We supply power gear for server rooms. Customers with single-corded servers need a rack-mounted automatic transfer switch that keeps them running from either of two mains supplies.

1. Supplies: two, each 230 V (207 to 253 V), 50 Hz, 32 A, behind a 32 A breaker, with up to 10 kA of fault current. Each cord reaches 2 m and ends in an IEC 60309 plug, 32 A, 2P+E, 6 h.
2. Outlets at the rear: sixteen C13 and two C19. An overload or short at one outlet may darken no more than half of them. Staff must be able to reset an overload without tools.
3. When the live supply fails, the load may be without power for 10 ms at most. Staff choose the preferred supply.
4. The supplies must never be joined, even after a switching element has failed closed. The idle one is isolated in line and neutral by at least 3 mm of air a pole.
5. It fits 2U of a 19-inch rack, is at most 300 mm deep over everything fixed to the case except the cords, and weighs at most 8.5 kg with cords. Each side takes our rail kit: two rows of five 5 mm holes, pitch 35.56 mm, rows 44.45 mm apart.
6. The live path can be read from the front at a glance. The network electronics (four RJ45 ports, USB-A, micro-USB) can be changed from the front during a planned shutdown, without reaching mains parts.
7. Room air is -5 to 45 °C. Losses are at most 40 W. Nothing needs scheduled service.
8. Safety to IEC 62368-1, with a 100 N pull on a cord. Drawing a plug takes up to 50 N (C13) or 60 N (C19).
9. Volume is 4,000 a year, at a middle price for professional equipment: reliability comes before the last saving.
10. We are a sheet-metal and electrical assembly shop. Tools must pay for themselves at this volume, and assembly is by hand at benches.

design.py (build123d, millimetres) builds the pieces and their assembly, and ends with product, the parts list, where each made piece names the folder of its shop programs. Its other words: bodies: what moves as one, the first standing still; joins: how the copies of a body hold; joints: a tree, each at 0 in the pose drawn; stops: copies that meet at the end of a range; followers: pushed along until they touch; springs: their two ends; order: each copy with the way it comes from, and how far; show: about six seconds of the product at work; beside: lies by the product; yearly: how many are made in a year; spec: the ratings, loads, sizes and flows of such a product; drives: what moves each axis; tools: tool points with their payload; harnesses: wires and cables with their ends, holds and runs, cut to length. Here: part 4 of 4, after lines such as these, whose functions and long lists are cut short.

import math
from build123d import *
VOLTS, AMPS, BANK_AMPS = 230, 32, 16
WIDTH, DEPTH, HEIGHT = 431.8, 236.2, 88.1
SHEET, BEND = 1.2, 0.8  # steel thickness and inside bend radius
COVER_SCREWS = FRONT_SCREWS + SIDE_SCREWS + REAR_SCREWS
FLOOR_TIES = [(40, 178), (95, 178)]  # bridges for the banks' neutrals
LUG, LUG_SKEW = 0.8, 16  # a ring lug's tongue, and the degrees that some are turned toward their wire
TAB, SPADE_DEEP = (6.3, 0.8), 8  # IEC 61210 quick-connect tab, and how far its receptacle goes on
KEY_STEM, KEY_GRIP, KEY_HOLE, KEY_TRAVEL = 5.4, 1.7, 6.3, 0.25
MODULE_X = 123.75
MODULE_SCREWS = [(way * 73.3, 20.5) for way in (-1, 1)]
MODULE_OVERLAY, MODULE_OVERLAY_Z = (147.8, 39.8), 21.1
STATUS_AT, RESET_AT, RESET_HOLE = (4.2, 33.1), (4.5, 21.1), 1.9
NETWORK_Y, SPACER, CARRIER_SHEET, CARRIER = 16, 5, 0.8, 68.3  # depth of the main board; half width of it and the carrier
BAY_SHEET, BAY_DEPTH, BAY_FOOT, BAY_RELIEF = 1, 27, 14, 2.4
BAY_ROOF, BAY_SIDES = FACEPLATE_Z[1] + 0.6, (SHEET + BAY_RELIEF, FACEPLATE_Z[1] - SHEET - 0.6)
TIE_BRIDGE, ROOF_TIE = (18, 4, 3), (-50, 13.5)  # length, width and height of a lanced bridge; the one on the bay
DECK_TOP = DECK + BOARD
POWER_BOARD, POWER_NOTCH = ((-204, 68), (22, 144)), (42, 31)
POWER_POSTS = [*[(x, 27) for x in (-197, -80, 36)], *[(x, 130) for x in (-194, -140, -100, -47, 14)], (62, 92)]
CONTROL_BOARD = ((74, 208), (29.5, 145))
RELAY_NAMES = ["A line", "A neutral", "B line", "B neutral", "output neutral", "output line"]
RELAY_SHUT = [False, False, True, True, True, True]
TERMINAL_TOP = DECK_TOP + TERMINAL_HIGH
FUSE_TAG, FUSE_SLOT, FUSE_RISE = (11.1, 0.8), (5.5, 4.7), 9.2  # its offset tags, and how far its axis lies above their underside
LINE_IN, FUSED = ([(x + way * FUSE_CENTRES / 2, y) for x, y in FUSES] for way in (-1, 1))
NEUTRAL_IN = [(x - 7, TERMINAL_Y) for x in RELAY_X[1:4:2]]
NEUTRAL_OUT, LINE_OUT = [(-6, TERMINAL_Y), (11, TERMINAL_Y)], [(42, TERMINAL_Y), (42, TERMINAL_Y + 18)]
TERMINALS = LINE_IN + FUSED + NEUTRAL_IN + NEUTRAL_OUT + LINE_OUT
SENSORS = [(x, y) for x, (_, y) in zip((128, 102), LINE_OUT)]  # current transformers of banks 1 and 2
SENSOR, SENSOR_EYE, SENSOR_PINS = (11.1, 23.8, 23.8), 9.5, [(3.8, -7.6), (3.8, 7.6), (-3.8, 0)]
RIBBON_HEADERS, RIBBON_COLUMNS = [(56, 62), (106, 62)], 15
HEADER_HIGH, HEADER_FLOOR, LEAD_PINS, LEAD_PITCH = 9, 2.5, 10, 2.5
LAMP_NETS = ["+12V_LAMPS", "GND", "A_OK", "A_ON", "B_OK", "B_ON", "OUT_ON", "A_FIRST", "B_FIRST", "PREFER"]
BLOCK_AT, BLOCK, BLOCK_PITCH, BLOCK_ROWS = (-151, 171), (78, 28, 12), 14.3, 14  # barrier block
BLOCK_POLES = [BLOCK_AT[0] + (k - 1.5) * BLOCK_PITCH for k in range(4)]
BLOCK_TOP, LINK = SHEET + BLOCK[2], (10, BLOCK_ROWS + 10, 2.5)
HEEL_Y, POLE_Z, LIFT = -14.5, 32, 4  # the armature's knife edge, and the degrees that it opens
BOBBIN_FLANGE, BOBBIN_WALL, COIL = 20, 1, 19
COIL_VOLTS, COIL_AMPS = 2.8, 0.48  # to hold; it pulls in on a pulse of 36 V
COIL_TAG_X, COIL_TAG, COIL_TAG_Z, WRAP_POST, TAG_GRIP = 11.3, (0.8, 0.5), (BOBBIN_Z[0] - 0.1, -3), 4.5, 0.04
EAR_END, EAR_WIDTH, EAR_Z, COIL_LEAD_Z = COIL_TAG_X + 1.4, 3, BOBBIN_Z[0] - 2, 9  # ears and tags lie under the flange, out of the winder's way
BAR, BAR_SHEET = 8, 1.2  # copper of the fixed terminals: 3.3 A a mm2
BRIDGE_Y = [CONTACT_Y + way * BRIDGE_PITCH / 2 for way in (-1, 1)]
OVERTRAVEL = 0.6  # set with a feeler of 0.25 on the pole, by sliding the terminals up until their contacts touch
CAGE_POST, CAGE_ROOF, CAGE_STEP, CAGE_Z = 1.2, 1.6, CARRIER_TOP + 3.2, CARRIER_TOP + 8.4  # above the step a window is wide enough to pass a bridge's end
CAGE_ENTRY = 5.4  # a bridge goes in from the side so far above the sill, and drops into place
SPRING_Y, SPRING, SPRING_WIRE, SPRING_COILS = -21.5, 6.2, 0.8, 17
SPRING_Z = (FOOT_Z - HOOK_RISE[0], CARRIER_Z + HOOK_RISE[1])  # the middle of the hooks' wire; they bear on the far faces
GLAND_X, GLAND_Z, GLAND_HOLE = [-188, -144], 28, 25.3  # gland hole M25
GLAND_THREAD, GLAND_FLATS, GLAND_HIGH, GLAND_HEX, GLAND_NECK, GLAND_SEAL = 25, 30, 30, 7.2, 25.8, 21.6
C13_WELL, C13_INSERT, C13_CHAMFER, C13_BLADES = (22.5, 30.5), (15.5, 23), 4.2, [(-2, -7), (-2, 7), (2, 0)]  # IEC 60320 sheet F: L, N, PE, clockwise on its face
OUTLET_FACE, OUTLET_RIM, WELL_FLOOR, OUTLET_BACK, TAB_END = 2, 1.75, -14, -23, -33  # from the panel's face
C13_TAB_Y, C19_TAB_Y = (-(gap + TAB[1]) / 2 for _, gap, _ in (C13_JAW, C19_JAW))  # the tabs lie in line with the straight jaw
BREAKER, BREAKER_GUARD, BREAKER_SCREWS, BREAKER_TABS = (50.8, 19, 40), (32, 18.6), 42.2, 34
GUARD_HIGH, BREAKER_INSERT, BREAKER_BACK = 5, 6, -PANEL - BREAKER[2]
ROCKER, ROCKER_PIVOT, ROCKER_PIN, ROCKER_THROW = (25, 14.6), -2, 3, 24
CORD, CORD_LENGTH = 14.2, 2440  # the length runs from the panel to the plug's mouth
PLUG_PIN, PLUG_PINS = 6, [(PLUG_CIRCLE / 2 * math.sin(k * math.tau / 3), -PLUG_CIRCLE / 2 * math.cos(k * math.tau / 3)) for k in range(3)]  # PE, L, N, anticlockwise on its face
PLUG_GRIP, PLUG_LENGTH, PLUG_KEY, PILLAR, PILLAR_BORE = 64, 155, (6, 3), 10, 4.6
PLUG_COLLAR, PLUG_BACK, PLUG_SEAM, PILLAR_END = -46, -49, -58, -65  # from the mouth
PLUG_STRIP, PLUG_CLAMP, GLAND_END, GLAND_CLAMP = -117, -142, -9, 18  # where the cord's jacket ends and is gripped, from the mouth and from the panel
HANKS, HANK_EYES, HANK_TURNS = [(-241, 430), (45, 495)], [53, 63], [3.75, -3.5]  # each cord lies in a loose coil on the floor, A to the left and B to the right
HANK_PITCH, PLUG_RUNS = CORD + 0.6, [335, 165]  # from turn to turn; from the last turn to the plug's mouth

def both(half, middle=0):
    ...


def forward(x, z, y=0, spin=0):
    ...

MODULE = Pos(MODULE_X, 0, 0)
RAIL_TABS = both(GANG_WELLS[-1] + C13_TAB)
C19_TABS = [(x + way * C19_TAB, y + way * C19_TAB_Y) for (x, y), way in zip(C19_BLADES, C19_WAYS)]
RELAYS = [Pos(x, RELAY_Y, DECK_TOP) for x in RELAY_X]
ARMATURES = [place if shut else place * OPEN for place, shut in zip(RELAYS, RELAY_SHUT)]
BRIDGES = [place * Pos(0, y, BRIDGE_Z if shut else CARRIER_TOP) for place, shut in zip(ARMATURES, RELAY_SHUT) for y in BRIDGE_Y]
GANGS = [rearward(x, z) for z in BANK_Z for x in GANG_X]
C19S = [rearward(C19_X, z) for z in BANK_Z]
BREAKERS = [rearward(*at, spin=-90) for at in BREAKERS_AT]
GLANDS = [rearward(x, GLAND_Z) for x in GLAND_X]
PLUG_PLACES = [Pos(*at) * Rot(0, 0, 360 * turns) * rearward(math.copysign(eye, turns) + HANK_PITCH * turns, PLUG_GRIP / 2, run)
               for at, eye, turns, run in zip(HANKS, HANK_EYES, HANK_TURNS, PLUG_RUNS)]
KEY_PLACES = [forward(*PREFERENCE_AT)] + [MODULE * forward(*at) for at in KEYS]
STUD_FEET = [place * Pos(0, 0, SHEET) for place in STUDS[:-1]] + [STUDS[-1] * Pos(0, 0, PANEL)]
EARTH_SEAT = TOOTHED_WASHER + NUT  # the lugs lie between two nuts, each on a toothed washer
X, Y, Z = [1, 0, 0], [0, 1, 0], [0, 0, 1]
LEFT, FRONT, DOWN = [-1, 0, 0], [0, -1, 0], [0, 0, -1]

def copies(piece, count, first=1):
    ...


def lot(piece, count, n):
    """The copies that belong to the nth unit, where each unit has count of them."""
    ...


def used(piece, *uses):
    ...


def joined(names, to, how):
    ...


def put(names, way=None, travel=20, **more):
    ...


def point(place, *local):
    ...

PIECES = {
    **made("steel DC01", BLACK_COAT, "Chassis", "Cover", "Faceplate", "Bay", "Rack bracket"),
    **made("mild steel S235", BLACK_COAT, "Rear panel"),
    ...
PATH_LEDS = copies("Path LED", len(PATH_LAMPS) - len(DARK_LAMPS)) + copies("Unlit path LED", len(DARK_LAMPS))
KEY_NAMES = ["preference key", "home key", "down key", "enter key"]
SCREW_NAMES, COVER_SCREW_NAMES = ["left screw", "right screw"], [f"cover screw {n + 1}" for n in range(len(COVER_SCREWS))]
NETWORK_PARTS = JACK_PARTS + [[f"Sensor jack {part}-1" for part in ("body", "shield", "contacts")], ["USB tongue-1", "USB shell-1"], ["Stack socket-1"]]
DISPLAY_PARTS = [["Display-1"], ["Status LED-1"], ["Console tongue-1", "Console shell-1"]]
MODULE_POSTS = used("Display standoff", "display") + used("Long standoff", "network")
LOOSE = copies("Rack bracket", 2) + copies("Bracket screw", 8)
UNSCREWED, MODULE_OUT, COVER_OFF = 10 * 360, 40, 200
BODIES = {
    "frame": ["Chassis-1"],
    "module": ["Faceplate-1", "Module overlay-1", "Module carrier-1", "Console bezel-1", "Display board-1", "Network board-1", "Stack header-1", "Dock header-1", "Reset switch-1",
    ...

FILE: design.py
JOINTS = [
    *[{"name": name, "type": "hinge", "on": "frame", "moves": name, "at": point(place, 0, HEEL_Y, POLE_Z), "axis": X, "range": [0, LIFT] if shut else [-LIFT, 0]}
      for name, place, shut in zip(RELAY_NAMES, RELAYS, RELAY_SHUT)],
    *[{"name": f"breaker {n}", "type": "hinge", "on": "frame", "moves": f"breaker {n}", "at": point(place, 0, 0, ROCKER_PIVOT), "axis": LEFT, "range": [0, ROCKER_THROW],
       "holds_by": [f"Breaker case-{n}", f"Breaker rocker-{n}"]} for n, place in enumerate(BREAKERS, 1)],
    *[{"name": name, "type": "screw", "on": "frame", "moves": name, "at": [MODULE_X + x, 0, z], "axis": FRONT, "pitch": 0.5, "range": [0, UNSCREWED], "comes_out": True}
      for name, (x, z) in zip(SCREW_NAMES, MODULE_SCREWS)],
    {"name": "module", "type": "slide", "on": "frame", "moves": "module", "at": [MODULE_X, NETWORK_Y, MODULE_OVERLAY_Z], "axis": FRONT, "range": [0, MODULE_OUT],
     "comes_out": True, "after": dict.fromkeys(SCREW_NAMES, UNSCREWED)},
    *[{"name": name, "type": "screw", "on": "frame", "moves": name, "at": [x, y, HEIGHT], "axis": Z, "pitch": 0.5, "range": [0, UNSCREWED], "comes_out": True}
      for name, (x, y) in zip(COVER_SCREW_NAMES, COVER_SCREWS)],
    {"name": "cover", "type": "slide", "on": "frame", "moves": "cover", "at": [0, DEPTH / 2, HEIGHT], "axis": Z, "range": [0, COVER_OFF],
     "comes_out": True, "holds_by": "hand", "after": dict.fromkeys(COVER_SCREW_NAMES, UNSCREWED)},  # once unscrewed, it is lifted away
    *[{"name": name, "type": "slide", "on": "module" if n else "frame", "moves": name, "at": point(place, 0, 0, 0), "axis": Y, "range": [0, KEY_TRAVEL]}
      for n, (name, place) in enumerate(zip(KEY_NAMES + ["reset"], KEY_PLACES + [MODULE * forward(*RESET_AT)]))],
]

STOPS = [{"joint": "module", "at": 0, "between": ["Faceplate-1", "Bay-1"]}, {"joint": "cover", "at": 0, "between": ["Cover-1", "Chassis-1"]}]
JOINS = [
    # nuts, standoffs and studs clinch themselves: the sheet flows into their undercuts
    *joined(used("Clinch nut", "chassis") + used("Floor standoff", "floor") + used("Short standoff", "lamps") + copies("Earth stud", 4), "Chassis-1", "press"),
    *joined(used("Clinch nut", "rear top", "floor", "left end", "right end") + ["Earth stud-5"], "Rear panel-1", "press"),
    *joined(used("Clinch nut", "bay", "module"), "Bay-1", "press"),
    *joined(MODULE_POSTS, "Faceplate-1", "stake"),
    *joined(copies("Floor standoff", len(POWER_POSTS)), "Liner-1", "press"),
    *joined(copies("Barrier link", 4), "Barrier block-1", "press"),
    ["Path overlay-1", "Chassis-1", "glue"], ["Module overlay-1", "Faceplate-1", "glue"], ["Rating label-1", "Rear panel-1", "glue"],  # self-adhesive
    *[[f"Key cap-{n}", f"Key plunger-{n}", "press"] for n in range(1, 5)],
    *joined(PATH_LEDS + ["Key switch-1"], "Lamp board-1", "solder"),
    # the display is taped down, and only its tail is soldered
    *joined([parts[0] for parts in DISPLAY_PARTS] + copies("Key switch", 3, 2) + ["Reset switch-1", "Stack header-1"], "Display board-1", "solder"),
    *joined([parts[0] for parts in NETWORK_PARTS] + ["Dock header-1"], "Network board-1", "solder"),
    *joined(copies("Current transformer", 2) + ["Dock socket-1"], "Control board-1", "solder"),
    *joined(copies("Board terminal", len(TERMINALS)) + copies("Converter", 2) + copies("Voltage transformer", 3) + copies("Relay terminal", 12) + copies("Coil tag", 12), "Power board-1", "solder"),
    *joined(copies("Armature sensor", 4), "Power board-1", "solder"),
    *joined(copies("C13 gang", 4) + copies("C19 body", 2), "Rear panel-1", "snap"),
    *[[f"C13 back-{n}", f"C13 gang-{n}", "weld"] for n in range(1, 5)],
    *[[f"C19 back-{n}", f"C19 body-{n}", "weld"] for n in (1, 2)],
]
DRIVES, SPRINGS, FOLLOWERS, RELAY_STEPS = [], [], [], []
for n, (name, place, armature_place, shut) in enumerate(zip(RELAY_NAMES, RELAYS, ARMATURES, RELAY_SHUT), 1):
    base, foot, yoke, core, bobbin, coil, armature, hood = (f"Relay {part}-{n}" for part in ("base", "foot", "yoke", "core", "bobbin", "coil", "armature", "cover"))
    carrier, spring, shim, backstop = (f"{piece}-{n}" for piece in ("Contact carrier", "Return spring", "Residual shim", "Backstop screw"))
    tags, terminals, rivets = (lot(piece, 2, n) for piece in ("Coil tag", "Relay terminal", "Carrier rivet"))
    fixed = {terminal: lot("Fixed contact", 2, k) for k, terminal in enumerate(terminals, 2 * n - 1)}
    tilt = Rot(0 if shut else LIFT, 0, 0)
    above, below = (point(tilt, 0, 0, way) for way in (1, -1))
    JOINS += [[core, yoke, "stake"], [core, foot, "stake"], [base, foot, "stake"], [shim, core, "glue"], [hood, base, "glue"],
              *joined(rivets, carrier, "stake"), *joined(rivets, armature, "stake"),
              [coil, bobbin, "glue"],  # wound tight and taped
              *joined(tags, bobbin, "press"), *joined(terminals, base, "glue"), *[[rivet, terminal, "stake"] for terminal in terminals for rivet in fixed[terminal]]]
    STOPS += [{"joint": name, "at": 0 if shut else -LIFT, "between": [armature, shim]}, {"joint": name, "at": LIFT if shut else 0, "between": [carrier, backstop]}]
    DRIVES.append({"joint": name, "by": [coil, armature], "rated": 0.022, "peak": 0.44, "speed": 1100, "brake": False})  # at 125 C and the open gap: on 2.8 V, and on 36 V
    SPRINGS.append({"copy": spring, "from": ["frame", point(place, 0, SPRING_Y, SPRING_Z[0])], "to": [name, point(armature_place, 0, SPRING_Y, SPRING_Z[1])]})
    caging = []
    for k, (y, anvil) in enumerate(zip(BRIDGE_Y, fixed[terminals[0]]), 2 * n - 1):
        body, bridge, presser, moving = f"bridge {k}", f"Contact bridge-{k}", f"Contact spring-{k}", lot("Moving contact", 2, k)
        seat, sill = point(BRIDGES[k - 1], 0, 0, BAR_SHEET), -OVERTRAVEL if shut else 0
        JOINS += joined(moving, bridge, "stake")
        JOINTS.append({"name": body, "type": "slide", "on": name, "moves": body, "at": seat, "axis": above, "range": [sill, sill + OVERTRAVEL]})
        STOPS.append({"joint": body, "at": sill, "between": [bridge, carrier]})
        FOLLOWERS.append({"joint": body, "between": [moving[0], anvil], "toward": -1})
        SPRINGS.append({"copy": presser, "from": [body, seat], "to": [name, point(armature_place, 0, y, CAGE_Z)]})
        RELAY_STEPS.append({"group": body, "steps": [put(bridge), put(moving, below)]})
        caging += [put(f"@{body}", path=[point(tilt, 0, 0, CAGE_ENTRY + sill), [20, 0, 0]]), put(presser, X)]
    RELAY_STEPS += [
        {"group": f"magnet {n}", "steps": [put(bobbin), put(tags, DOWN), put(coil, in_place="wound"), put(yoke, DOWN, 40), put(foot, DOWN), put(core, Z, 35), put(shim, Z)]},
        {"group": f"armature {n}", "steps": [put(carrier), put(armature, below, 40), put(rivets, above), *caging]},
        *[{"group": terminal, "steps": [put(terminal), put(fixed[terminal], Z)]} for terminal in terminals],
        # the terminals are set and glued once the armature is sprung, and the backstop once the cover is glued
        {"group": f"relay {n}", "steps": [put(base), put(f"@magnet {n}", Z, 45), *[put(f"@{terminal}", Z, 45) for terminal in terminals],
                                          put(f"@armature {n}", Z, 40), put(spring, FRONT), put(hood, Z, 55), put(backstop, Z)]},
    ]

ORDER = [
    # chassis with its clinched hardware
    put("Chassis-1"), put(used("Clinch nut", "chassis"), DOWN, 10), put(used("Floor standoff", "floor") + copies("Earth stud", 3), DOWN),
    put(used("Short standoff", "lamps"), FRONT), put("Earth stud-4", LEFT),
    # lamp panel
    {"group": "lamp board", "steps": [put("Lamp board-1"), put(["Key switch-1", "Key plunger-1"], FRONT), put("Light baffle-1", FRONT), put(PATH_LEDS, FRONT)]},
    put("@lamp board", path=[[0, 15, 0], [0, 0, 90]]), put(used("Pan screw", "lamps"), Y), put("Path overlay-1", FRONT), put("Key cap-1", FRONT),
    # bay and control board
    {"group": "bay", "steps": [put("Bay-1"), put(used("Clinch nut", "bay"), Z, 50), put(used("Clinch nut", "module"), path=[[0, 5, 0], [0, 0, -30]])]},
    put("@bay", path=[[0, 1.5, 0], [0, 0, 8], [0, 14, 0], [0, 0, 85]]), put(used("Countersunk screw", "bay"), DOWN),
    {"group": "control board", "steps": [put("Control board-1"), put(copies("Current transformer", 2) + ["Dock socket-1"], Z)]},
    put("@control board", path=[[0, 0, 0.5], [0, 10, 0], [-8, 0, 0], [0, 0, 90]]), put(used("Pan screw", "control"), Z),
    # relays and power board
    *RELAY_STEPS,
    {"group": "power board", "steps": [
        put("Power board-1"), put(copies("Board terminal", len(TERMINALS)) + copies("Converter", 2) + copies("Voltage transformer", 3) + copies("Armature sensor", 4), Z),
        *[put(f"@relay {n}", Z, 60) for n in range(1, 7)], *[put([f"Fuse body-{n}", *lot("Fuse tag", 2, n)], Z, 40) for n in (1, 2)],
        put(copies("Terminal washer", 2), Z, 30), put(used("Terminal screw", "fuses"), Z, 40)]},
    put("Liner-1", path=[[0, 0, 48], [10, 0, 0], [0, 0, 50]]), put("@power board", Z, 90), put(used("Pan screw", "power"), Z),
    put(["Barrier block-1", *copies("Barrier link", 4)], Z, 90), put(used("Pan screw", "block"), Z),
    put(copies("Toothed washer", 3), Z), put(copies("Earth nut", 3), Z), put("Toothed washer-4", X), put("Earth nut-4", X),
    # outlets and rear panel
    *[{"group": f"gang {n}", "steps": [put(f"C13 gang-{n}"), put(lot("Outlet rail", 3, n), FRONT, 25), put(f"C13 back-{n}", FRONT)]} for n in range(1, 5)],
    *[{"group": f"C19 {n}", "steps": [put(f"C19 body-{n}"), put(lot("C19 contact", 3, n), FRONT, 25), put(f"C19 back-{n}", FRONT)]} for n in (1, 2)],
    {"group": "rear panel", "steps": [
        put("Rear panel-1"), *[put(used("Clinch nut", use), way, 10) for use, way in (("rear top", DOWN), ("floor", Z), ("left end", X), ("right end", LEFT))],
        put("Earth stud-5", Y), put("Toothed washer-5", FRONT), put("Earth nut-5", FRONT),
        *[put([f"Gland {part}-{n}" for part in ("body", "seal", "cap")], Y) for n in (1, 2)], put(copies("Gland locknut", 2), FRONT),
        *[put(f"@gang {n}", Y, 40) for n in range(1, 5)], *[put(f"@C19 {n}", Y, 40) for n in (1, 2)],
        *[put([f"Breaker case-{n}", f"Breaker rocker-{n}", *lot("Breaker tab", 2, n)], FRONT) for n in (1, 2)], put(used("Pan screw", "breakers"), Y), put("Rating label-1", Y)]},
    put("@rear panel", Y, 60), *[put(used("Countersunk screw", use), way) for use, way in (("floor", DOWN), ("left end", LEFT), ("right end", X))],
    # cords and power wiring
    *[put([f"Plug shroud-{n}", f"Plug grip-{n}", f"Plug earth pin-{n}", *lot("Plug pin", 2, n)], Z, 100) for n in (1, 2)],
    put(copies("Toothed washer", 3, 6), Z), put(copies("Earth nut", 3, 6), Z),
    put("Toothed washer-9", X), put("Earth nut-9", X), put("Toothed washer-10", FRONT), put("Earth nut-10", FRONT),
    put(copies("Terminal washer", 16, 3), Z), put(used("Terminal screw", "inputs", "board", "block"), Z),
    # network module
    {"group": "display board", "steps": [
        put("Display board-1"), *[put([f"Key switch-{n}", f"Key plunger-{n}"], FRONT) for n in (2, 3, 4)], put(["Reset switch-1", "Reset plunger-1"], FRONT),
        put("Stack header-1", Y), *[put(parts, FRONT) for parts in DISPLAY_PARTS[::-1]], put("Console bezel-1", FRONT)]},
    {"group": "network board", "steps": [put("Network board-1"), *[put(parts, FRONT) for parts in NETWORK_PARTS[::-1]], put("Dock header-1", Y)]},
    {"group": "module", "steps": [
        put("Faceplate-1"), put(MODULE_POSTS, Y, 30), put("Module overlay-1", FRONT),
        put("@display board", Y, 30), put(copies("Display screw", 3), Y, 30), put("@network board", Y, 30), put(copies("Spacer", 4), Y),
        put("Module carrier-1", Y, 30), put(copies("Carrier screw", 4), Y), put(copies("Key cap", 3, 2), FRONT)]},
    put("@module", FRONT, MODULE_OUT), put(used("Countersunk screw", "module"), FRONT),
    put("Cover-1", Z), put(used("Countersunk screw", "cover"), Z), put(LOOSE, Z),
]

# Supplies: sources A and B, each 230 V 32 A, by cord, barrier block and input leads to the power board, where each line has its fuse.
# The 32 A breaker ahead of each plug guards against overload. The fuse only limits a short: behind the cord it cuts 10 kA off at 3.4 kA.
# It bears 5,000 A2s for a half cycle, so a bank's breaker clears up to 700 A alone; from 320 A the supply's own breaker trips as well.
# Each source feeds one 12 V 20 W converter and its voltage transformer from ahead of that fuse, through 4.7 ohms and a 1 A fuse of their own.
# A blown main fuse is therefore not taken for a lost source: the controller stays alive, reports it, and doesn't put the other source on the short.
# The ribbon takes both rails, the three voltage signals and the armature sensors' signals to the control board.
# There the rails meet through diodes, two boosters store 36 V for pull-in, and two step-down converters give the coils 2.8 V to hold.
# Relay coils, 0.48 A each and up to 4.5 A in the 6 ms pulse that pulls them in: from latched drivers on the control board, over the ribbon.
# Earth is never switched: each cord's goes to its own stud in the floor, and a wire bonds the rear panel to the left wall.
# Banks, 230 V 16 A each: output line through a current transformer and a breaker, output neutral direct, earth from a stud that both share.
# Lamps and preference key, 12 V 0.1 A: lamp lead from the control board. Network module, 12 V 0.3 A: dock connector on the control board, limited to 0.75 A.
# The ports' shields are earthed through their boards' posts, the faceplate and its bare countersinks; the logic's ground through a post of the control board.
COLOURS = {"L": "brown", "N": "blue", "PE": "green-yellow"}
CUT_LENGTHS = {  # free between lugs, plugs and holds
    "cord": CORD_LENGTH + PLUG_CLAMP - GLAND_CLAMP, "in gland": GLAND_CLAMP - GLAND_END, "in plug": PLUG_STRIP - PLUG_CLAMP, "plug core": 54,
    "Cord A L": 46, "Cord A N": 57, "Cord A PE": 65, "Cord B L": 42, "Cord B N": 45, "Cord B PE": 75,
    "Input A L": 40, "Input A N": 46, "Input B L": 55, "Input B N": 107,
    "Bank 1 feed": 220, "Bank 1 L in": 80, "Bank 1 N out": 90, "Bank 1 N in": 98, "Bank 1 PE in": 114, "between ties": 56,
    "Bank 2 feed": 183, "Bank 2 L in": 55, "Bank 2 N out": 80, "Bank 2 N in": 68, "Bank 2 PE in": 76,
    **{f"Bank {n} {link}": length for n in (1, 2) for link, length in {"L link": 55, "N link": 55, "PE link": 55, "L C19": 84, "N C19": 54, "PE C19": 62}.items()},
    "Panel bond": 80, "Ribbon": 50, "Lamp lead 1": 95, "Lamp lead 2": 105, "coil end": 8.5,
}


def skewed(way, degrees):
    """Backward or forward, and turned to the left."""
    return point(Rot(0, 0, degrees), 0, way, 0)


def ring(on, at, out, axis=Z):
    return {"on": on, "by": "ring M4", "at": list(at), "out": out, "row": axis}


def board_ring(at, out):
    return ring(f"Board terminal-{TERMINALS.index(at) + 1}", (*at, TERMINAL_TOP), out)


def block_ring(pole, way, skew=0):
    return ring(f"Barrier link-{pole + 1}", (BLOCK_POLES[pole], BLOCK_AT[1] + way * BLOCK_ROWS / 2, BLOCK_TOP), skewed(way, skew))


def earth_ring(stud, out, level=0, axis=Z):
    return ring(f"Earth stud-{stud}", point(STUD_FEET[stud - 1], 0, 0, EARTH_SEAT + level * LUG), out, axis)


def spade(on, place, *local, row=X):
    return {"on": on, "by": "spade 6.3", "at": point(place, *local), "out": FRONT, "row": row}


def rail_spade(gang, pole, end):
    """On the first or the last tab of a gang's line, neutral or earth rail."""
    k = list(COLOURS).index(pole)
    x, y = C13_BLADES[k]
    return spade(f"Outlet rail-{3 * gang + k + 1}", GANGS[gang], x + RAIL_TABS[end], y + C13_TAB_Y, TAB_END + SPADE_DEEP)


def lead(name, net, start, end, wire, amps, *through, **run):
    """One wire with a lug at each end."""
    return {"name": name, "after": "Plug grip-2", "ends": {"a": start, "b": end},
            "runs": [{"via": ["a", CUT_LENGTHS[name], *through, "b"], **run}], "wires": [[net, "a.1", "b.1", wire, amps]]}


def cord_way(n):
    """The cord runs from its gland over the coil to its eye, and winds outward to the plug."""
    (x, y), way, steps = HANKS[n], math.copysign(1, HANK_TURNS[n]), 12
    start, across = DEPTH + 2 * GLAND_HIGH, x + way * HANK_EYES[n] - GLAND_X[n]
    lead_in = [[GLAND_X[n] + across * math.sin(k / steps * math.pi / 2) ** 2, start + (y - start) * k / steps, GLAND_Z] for k in range(0, steps, 2)]
    turns = [k / steps for k in range(round(steps * abs(HANK_TURNS[n])) + 1)]
    coil = [point(Pos(x, y) * Rot(0, 0, 360 * way * t), way * (HANK_EYES[n] + HANK_PITCH * t), 0, 0) for t in turns]
    grip = point(PLUG_PLACES[n], 0, 0, -PLUG_LENGTH)
    # it sinks to the floor in its first third of a turn, and rises to the plug by one in four
    return lead_in + [[u, v, max(CORD / 2, GLAND_Z * (1 - 2 * t), grip[2] - math.dist((u, v), grip[:2]) / 4)] for t, (u, v, _) in zip(turns, coil)]


HARNESSES = [lead("Panel bond", "PE", earth_ring(4, Y, axis=X), earth_ring(5, LEFT, axis=FRONT), "4 mm2 green-yellow", 0)]
for n, source in enumerate("AB"):
    nets = {"L": f"{source}_L", "N": f"{source}_N", "PE": "PE"}
    amps, away = {"L": AMPS, "N": AMPS, "PE": 0}, skewed(-1, 360 * HANK_TURNS[n])
    arch = [[x, POWER_BOARD[1][1] - 2, BLOCK_TOP + 3.6] for x in (BLOCK_POLES[3] + 13, NEUTRAL_IN[1][0] - 14)] * n  # B's neutral is dressed behind its voltage transformer
    HARNESSES += [{
        "name": f"Cord {source}", "after": "Plug grip-2",
        "ends": {"tail": {"by": "strip", "at": point(PLUG_PLACES[n], 0, 0, PLUG_STRIP), "along": away},
                 **{f"pin {pole}": {"on": pin, "by": "screw", "at": point(PLUG_PLACES[n], *at, PILLAR_END), "out": away}
                    for pole, pin, at in zip(("PE", "L", "N"), [f"Plug earth pin-{n + 1}", *lot("Plug pin", 2, n + 1)], PLUG_PINS)},
                 "jacket": {"by": "strip", "at": point(GLANDS[n], 0, 0, GLAND_END), "along": FRONT},
                 "L": block_ring(2 * n, 1), "N": block_ring(2 * n + 1, 1), "PE": earth_ring(n + 1, Y)},
        "holds": {"grip": {"by": f"Plug grip-{n + 1}", "at": point(PLUG_PLACES[n], 0, 0, PLUG_CLAMP), "along": away},
                  "gland": {"by": f"Gland seal-{n + 1}", "at": point(GLANDS[n], 0, 0, GLAND_CLAMP), "along": FRONT}},
        "runs": [*[[f"pin {pole}", CUT_LENGTHS["plug core"], "tail"] for pole in nets],
                 ["tail", CUT_LENGTHS["in plug"], "grip", CUT_LENGTHS["cord"], *cord_way(n)[::-1], "gland", CUT_LENGTHS["in gland"], "jacket"],
                 *[["jacket", CUT_LENGTHS[f"Cord {source} {pole}"], pole] for pole in nets]],
        "cables": [{"kind": "3x6 H07RN-F rubber cable", "d": CORD, "from": "tail", "to": "jacket",
                    "cores": [[net, str(k), str(k), COLOURS[pole], amps[pole]] for k, (pole, net) in enumerate(nets.items(), 1)]}],
        "wires": [[net, start, end, f"6 mm2 flex {COLOURS[pole]}", amps[pole]] for k, (pole, net) in enumerate(nets.items(), 1)
                  for start, end in ((f"pin {pole}.1", f"tail.{k}"), (f"jacket.{k}", f"{pole}.1"))]},
        lead(f"Input {source} L", nets["L"], block_ring(2 * n, -1, both(LUG_SKEW)[n]), ring(f"Fuse tag-{2 * n + 2}", (*LINE_IN[n], TERMINAL_TOP + FUSE_TAG[1]), skewed(1, both(LUG_SKEW)[n])),
             "6 mm2 silicone brown", AMPS),
        lead(f"Input {source} N", nets["N"], block_ring(2 * n + 1, -1, n * LUG_SKEW), board_ring(NEUTRAL_IN[n], skewed(1, LUG_SKEW)),
             "6 mm2 silicone blue", AMPS, *arch, dressed=bool(arch)),
    ]
NEUTRALS = {"name": "Bank neutrals", "after": "Plug grip-2", "ends": {}, "wires": [], "runs": [["tie 1", CUT_LENGTHS["between ties"], "tie 2"]],
            "holds": {f"tie {n}": {"tie": "Chassis-1", "at": [*at, SHEET + TIE_BRIDGE[2] + 3.8], "along": X} for n, at in enumerate(FLOOR_TIES, 1)}}
HARNESSES.append(NEUTRALS)
for n in (0, 1):
    bank, first, second = f"Bank {n + 1}", 2 * n, 2 * n + 1
    line, load = (spade(tab, BREAKERS[n], x, 0, BREAKER_BACK - 1, row=Z) for tab, x in zip(lot("Breaker tab", 2, n + 1), both(BREAKER_TABS / 2)))
    # sleeved over the control board: straight through the current transformer, then up to the breaker
    way = [[line["at"][0], SENSORS[n][1], DECK_TOP + SENSOR[2] / 2], [line["at"][0], CONTROL_BOARD[1][1] + 15, line["at"][2]]]
    HARNESSES += [lead(f"{bank} feed", "OUT_L", board_ring(LINE_OUT[n], X), line, "4 mm2 brown", BANK_AMPS, *way, dressed=True, cover="white sleeve"),
                  lead(f"{bank} L in", f"BANK{n + 1}_L", load, rail_spade(first, "L", 0), "2.5 mm2 brown", BANK_AMPS),
                  lead(f"{bank} PE in", "PE", earth_ring(3, [0.8, 1.2 * n - 0.6, 0], 1 - n), rail_spade(first, "PE", 0), "2.5 mm2 green-yellow", 0)]
    NEUTRALS["ends"] |= {f"board {n + 1}": board_ring(NEUTRAL_OUT[n], Y), f"rail {n + 1}": rail_spade(first, "N", 0)}
    NEUTRALS["runs"] += [[f"board {n + 1}", CUT_LENGTHS[f"{bank} N out"], "tie 1"], ["tie 2", CUT_LENGTHS[f"{bank} N in"], f"rail {n + 1}"]]
    NEUTRALS["wires"].append(["OUT_N", f"board {n + 1}.1", f"rail {n + 1}.1", "2.5 mm2 blue", BANK_AMPS])
    for k, (pole, net) in enumerate({"L": f"BANK{n + 1}_L", "N": "OUT_N", "PE": "PE"}.items()):
        wire, c19 = (f"2.5 mm2 {COLOURS[pole]}", 0 if pole == "PE" else BANK_AMPS), spade(f"C19 contact-{3 * n + k + 1}", C19S[n], *C19_TABS[k], TAB_END + SPADE_DEEP)
        HARNESSES += [lead(f"{bank} {pole} link", net, rail_spade(first, pole, 1), rail_spade(second, pole, 0), *wire),
                      lead(f"{bank} {pole} C19", net, rail_spade(second, pole, 1), c19, *wire)]
for n, place in enumerate(RELAYS, 1):  # the two ends of each winding run on to their tags
    for way, end, tag in zip((-1, 1), ("finish", "start"), lot("Coil tag", 2, n)):
        HARNESSES.append({
            "name": f"Coil {n} {end}", "after": f"Relay coil-{n}",
            "ends": {"coil": {"on": f"Relay coil-{n}", "by": "lead", "at": point(place * Rot(0, 0, 45 * way), 0, -COIL / 2, COIL_LEAD_Z), "out": [0.8 * way, 0.6, 0]},
                     "tag": {"on": tag, "by": "solder", "at": point(place, way * COIL_TAG_X, 1 - WRAP_POST, EAR_Z), "out": Z}},
            "runs": [["coil", CUT_LENGTHS["coil end"], "tag"]],
            "wires": [["+COIL" if way > 0 else f"COIL{n}", "coil.1", "tag.1", "AWG28 orange", COIL_AMPS]]})  # the winding's own enamelled wire

HARNESSES += [
    {"name": "Ribbon", "after": "Barrier block-1",
     "ends": {"power": {"board": "Power board-1", "ref": "J11", "exit": X}, "control": {"board": "Control board-1", "ref": "J1", "exit": LEFT}},
     "runs": [["power", CUT_LENGTHS["Ribbon"], "control"]],
     "cables": [{"kind": f"ribbon {2 * RIBBON_COLUMNS}-way", "from": "power", "to": "control", "amps": 0.5}]},
    {"name": "Lamp lead", "after": "Barrier block-1",
     "ends": {"lamps": {"board": "Lamp board-1", "ref": "J1"}, "control": {"board": "Control board-1", "ref": "J2"}},
     "holds": {"roof": {"tie": "Bay-1", "at": [MODULE_X + ROOF_TIE[0], ROOF_TIE[1], BAY_ROOF + BAY_SHEET + TIE_BRIDGE[2] + 2.8], "along": X}},
     "runs": [{"via": ["lamps", CUT_LENGTHS["Lamp lead 1"], "roof", CUT_LENGTHS["Lamp lead 2"], "control"], "cover": "sleeve"}],
     "wires": [[net, f"lamps.{k}", f"control.{k}", f"AWG26 {colour}", 0.1] for k, (net, colour) in enumerate(zip(LAMP_NETS, ["red", "black", *["white"] * (LEAD_PINS - 3), "yellow"]), 1)]},
]

SOURCE_A, SOURCE_B, OUTPUT = RELAY_NAMES[:2], RELAY_NAMES[2:4], RELAY_NAMES[4:]
SHOW = [
    {"move": dict.fromkeys(COVER_SCREW_NAMES, UNSCREWED), "seconds": 0.3}, {"move": {"cover": COVER_OFF}, "seconds": 0.6},
    # A is made the preferred source: break before make
    {"light": True, "seconds": 0.4},
    {"move": {"preference key": KEY_TRAVEL}, "seconds": 0.2}, {"move": {"preference key": 0}, "seconds": 0.2},
    {"move": dict.fromkeys(SOURCE_B + OUTPUT, LIFT), "seconds": 0.6},
    {"move": {**dict.fromkeys(SOURCE_A, -LIFT), **dict.fromkeys(OUTPUT, 0)}, "seconds": 0.6},
    {"move": {"cover": 0}, "seconds": 0.6}, {"move": dict.fromkeys(COVER_SCREW_NAMES, 0), "seconds": 0.3},
    # the display is paged
    *[{"move": {key: depth}, "seconds": 0.15} for key in KEY_NAMES[1:] for depth in (KEY_TRAVEL, 0)],
    # the banks are switched off and on
    *[{"move": {"breaker 1": angle, "breaker 2": angle}, "seconds": 0.4} for angle in (ROCKER_THROW, 0)],
    # the network module is drawn and put back
    {"move": dict.fromkeys(SCREW_NAMES, UNSCREWED), "seconds": 0.5},
    {"move": {"module": MODULE_OUT}, "seconds": 0.9}, {"move": {"module": 0}, "seconds": 0.9},
    {"move": dict.fromkeys(SCREW_NAMES, 0), "seconds": 0.5},
]

product = {
    "name": "Rack automatic transfer switch, 2U, 230 V, 32 A",
    "yearly": 4000,
    "pieces": PIECES,
    "bodies": BODIES,
    "joins": JOINS,
    "joints": JOINTS,
    "stops": STOPS,
    "followers": FOLLOWERS,
    "springs": SPRINGS,
    "drives": DRIVES,
    "tools": [],
    "harnesses": HARNESSES,
    "order": ORDER,
    "show": SHOW,
    "beside": LOOSE,
    "spec": {
        "size": [WIDTH, None, HEIGHT],  # the cords lie behind the body
        "grams": 6940 - 1700,
        "volts": VOLTS, "amps": AMPS, "hz": 50, "ka": 10, "watts_lost": 30, "cooling": "AN", "ip": 20,
        "mates": [*[[f"Plug shroud-{n}", "CEE 32 3 plug"] for n in (1, 2)],
                  *[["Rear panel-1", "gland hole M25", point(place, 0, 0, 0), Y] for place in GLANDS],
                  ["Gland body-1", "gland M25"], ["C13 gang-1", "IEC 60320 sheet F"], ["C19 body-1", "IEC 60320 sheet J"],
                  ["Network jack body-1", "RJ45"], ["USB shell-1", "USB-A"], ["Console shell-1", "USB micro-B"]],
        "loads": [{"on": "Gland body-2", "newtons": 100, "way": Y},  # IEC 62368-1: the pull on a cord
                  {"on": "C13 gang-2", "newtons": 50, "way": Y}, {"on": "C19 body-1", "newtons": 60, "way": Y}],  # IEC 60320: drawing a plug
        "swap": {"pull": FRONT, "grip": "Faceplate-1", "release": "two screws", "live": False, "tools": True},
    },
}
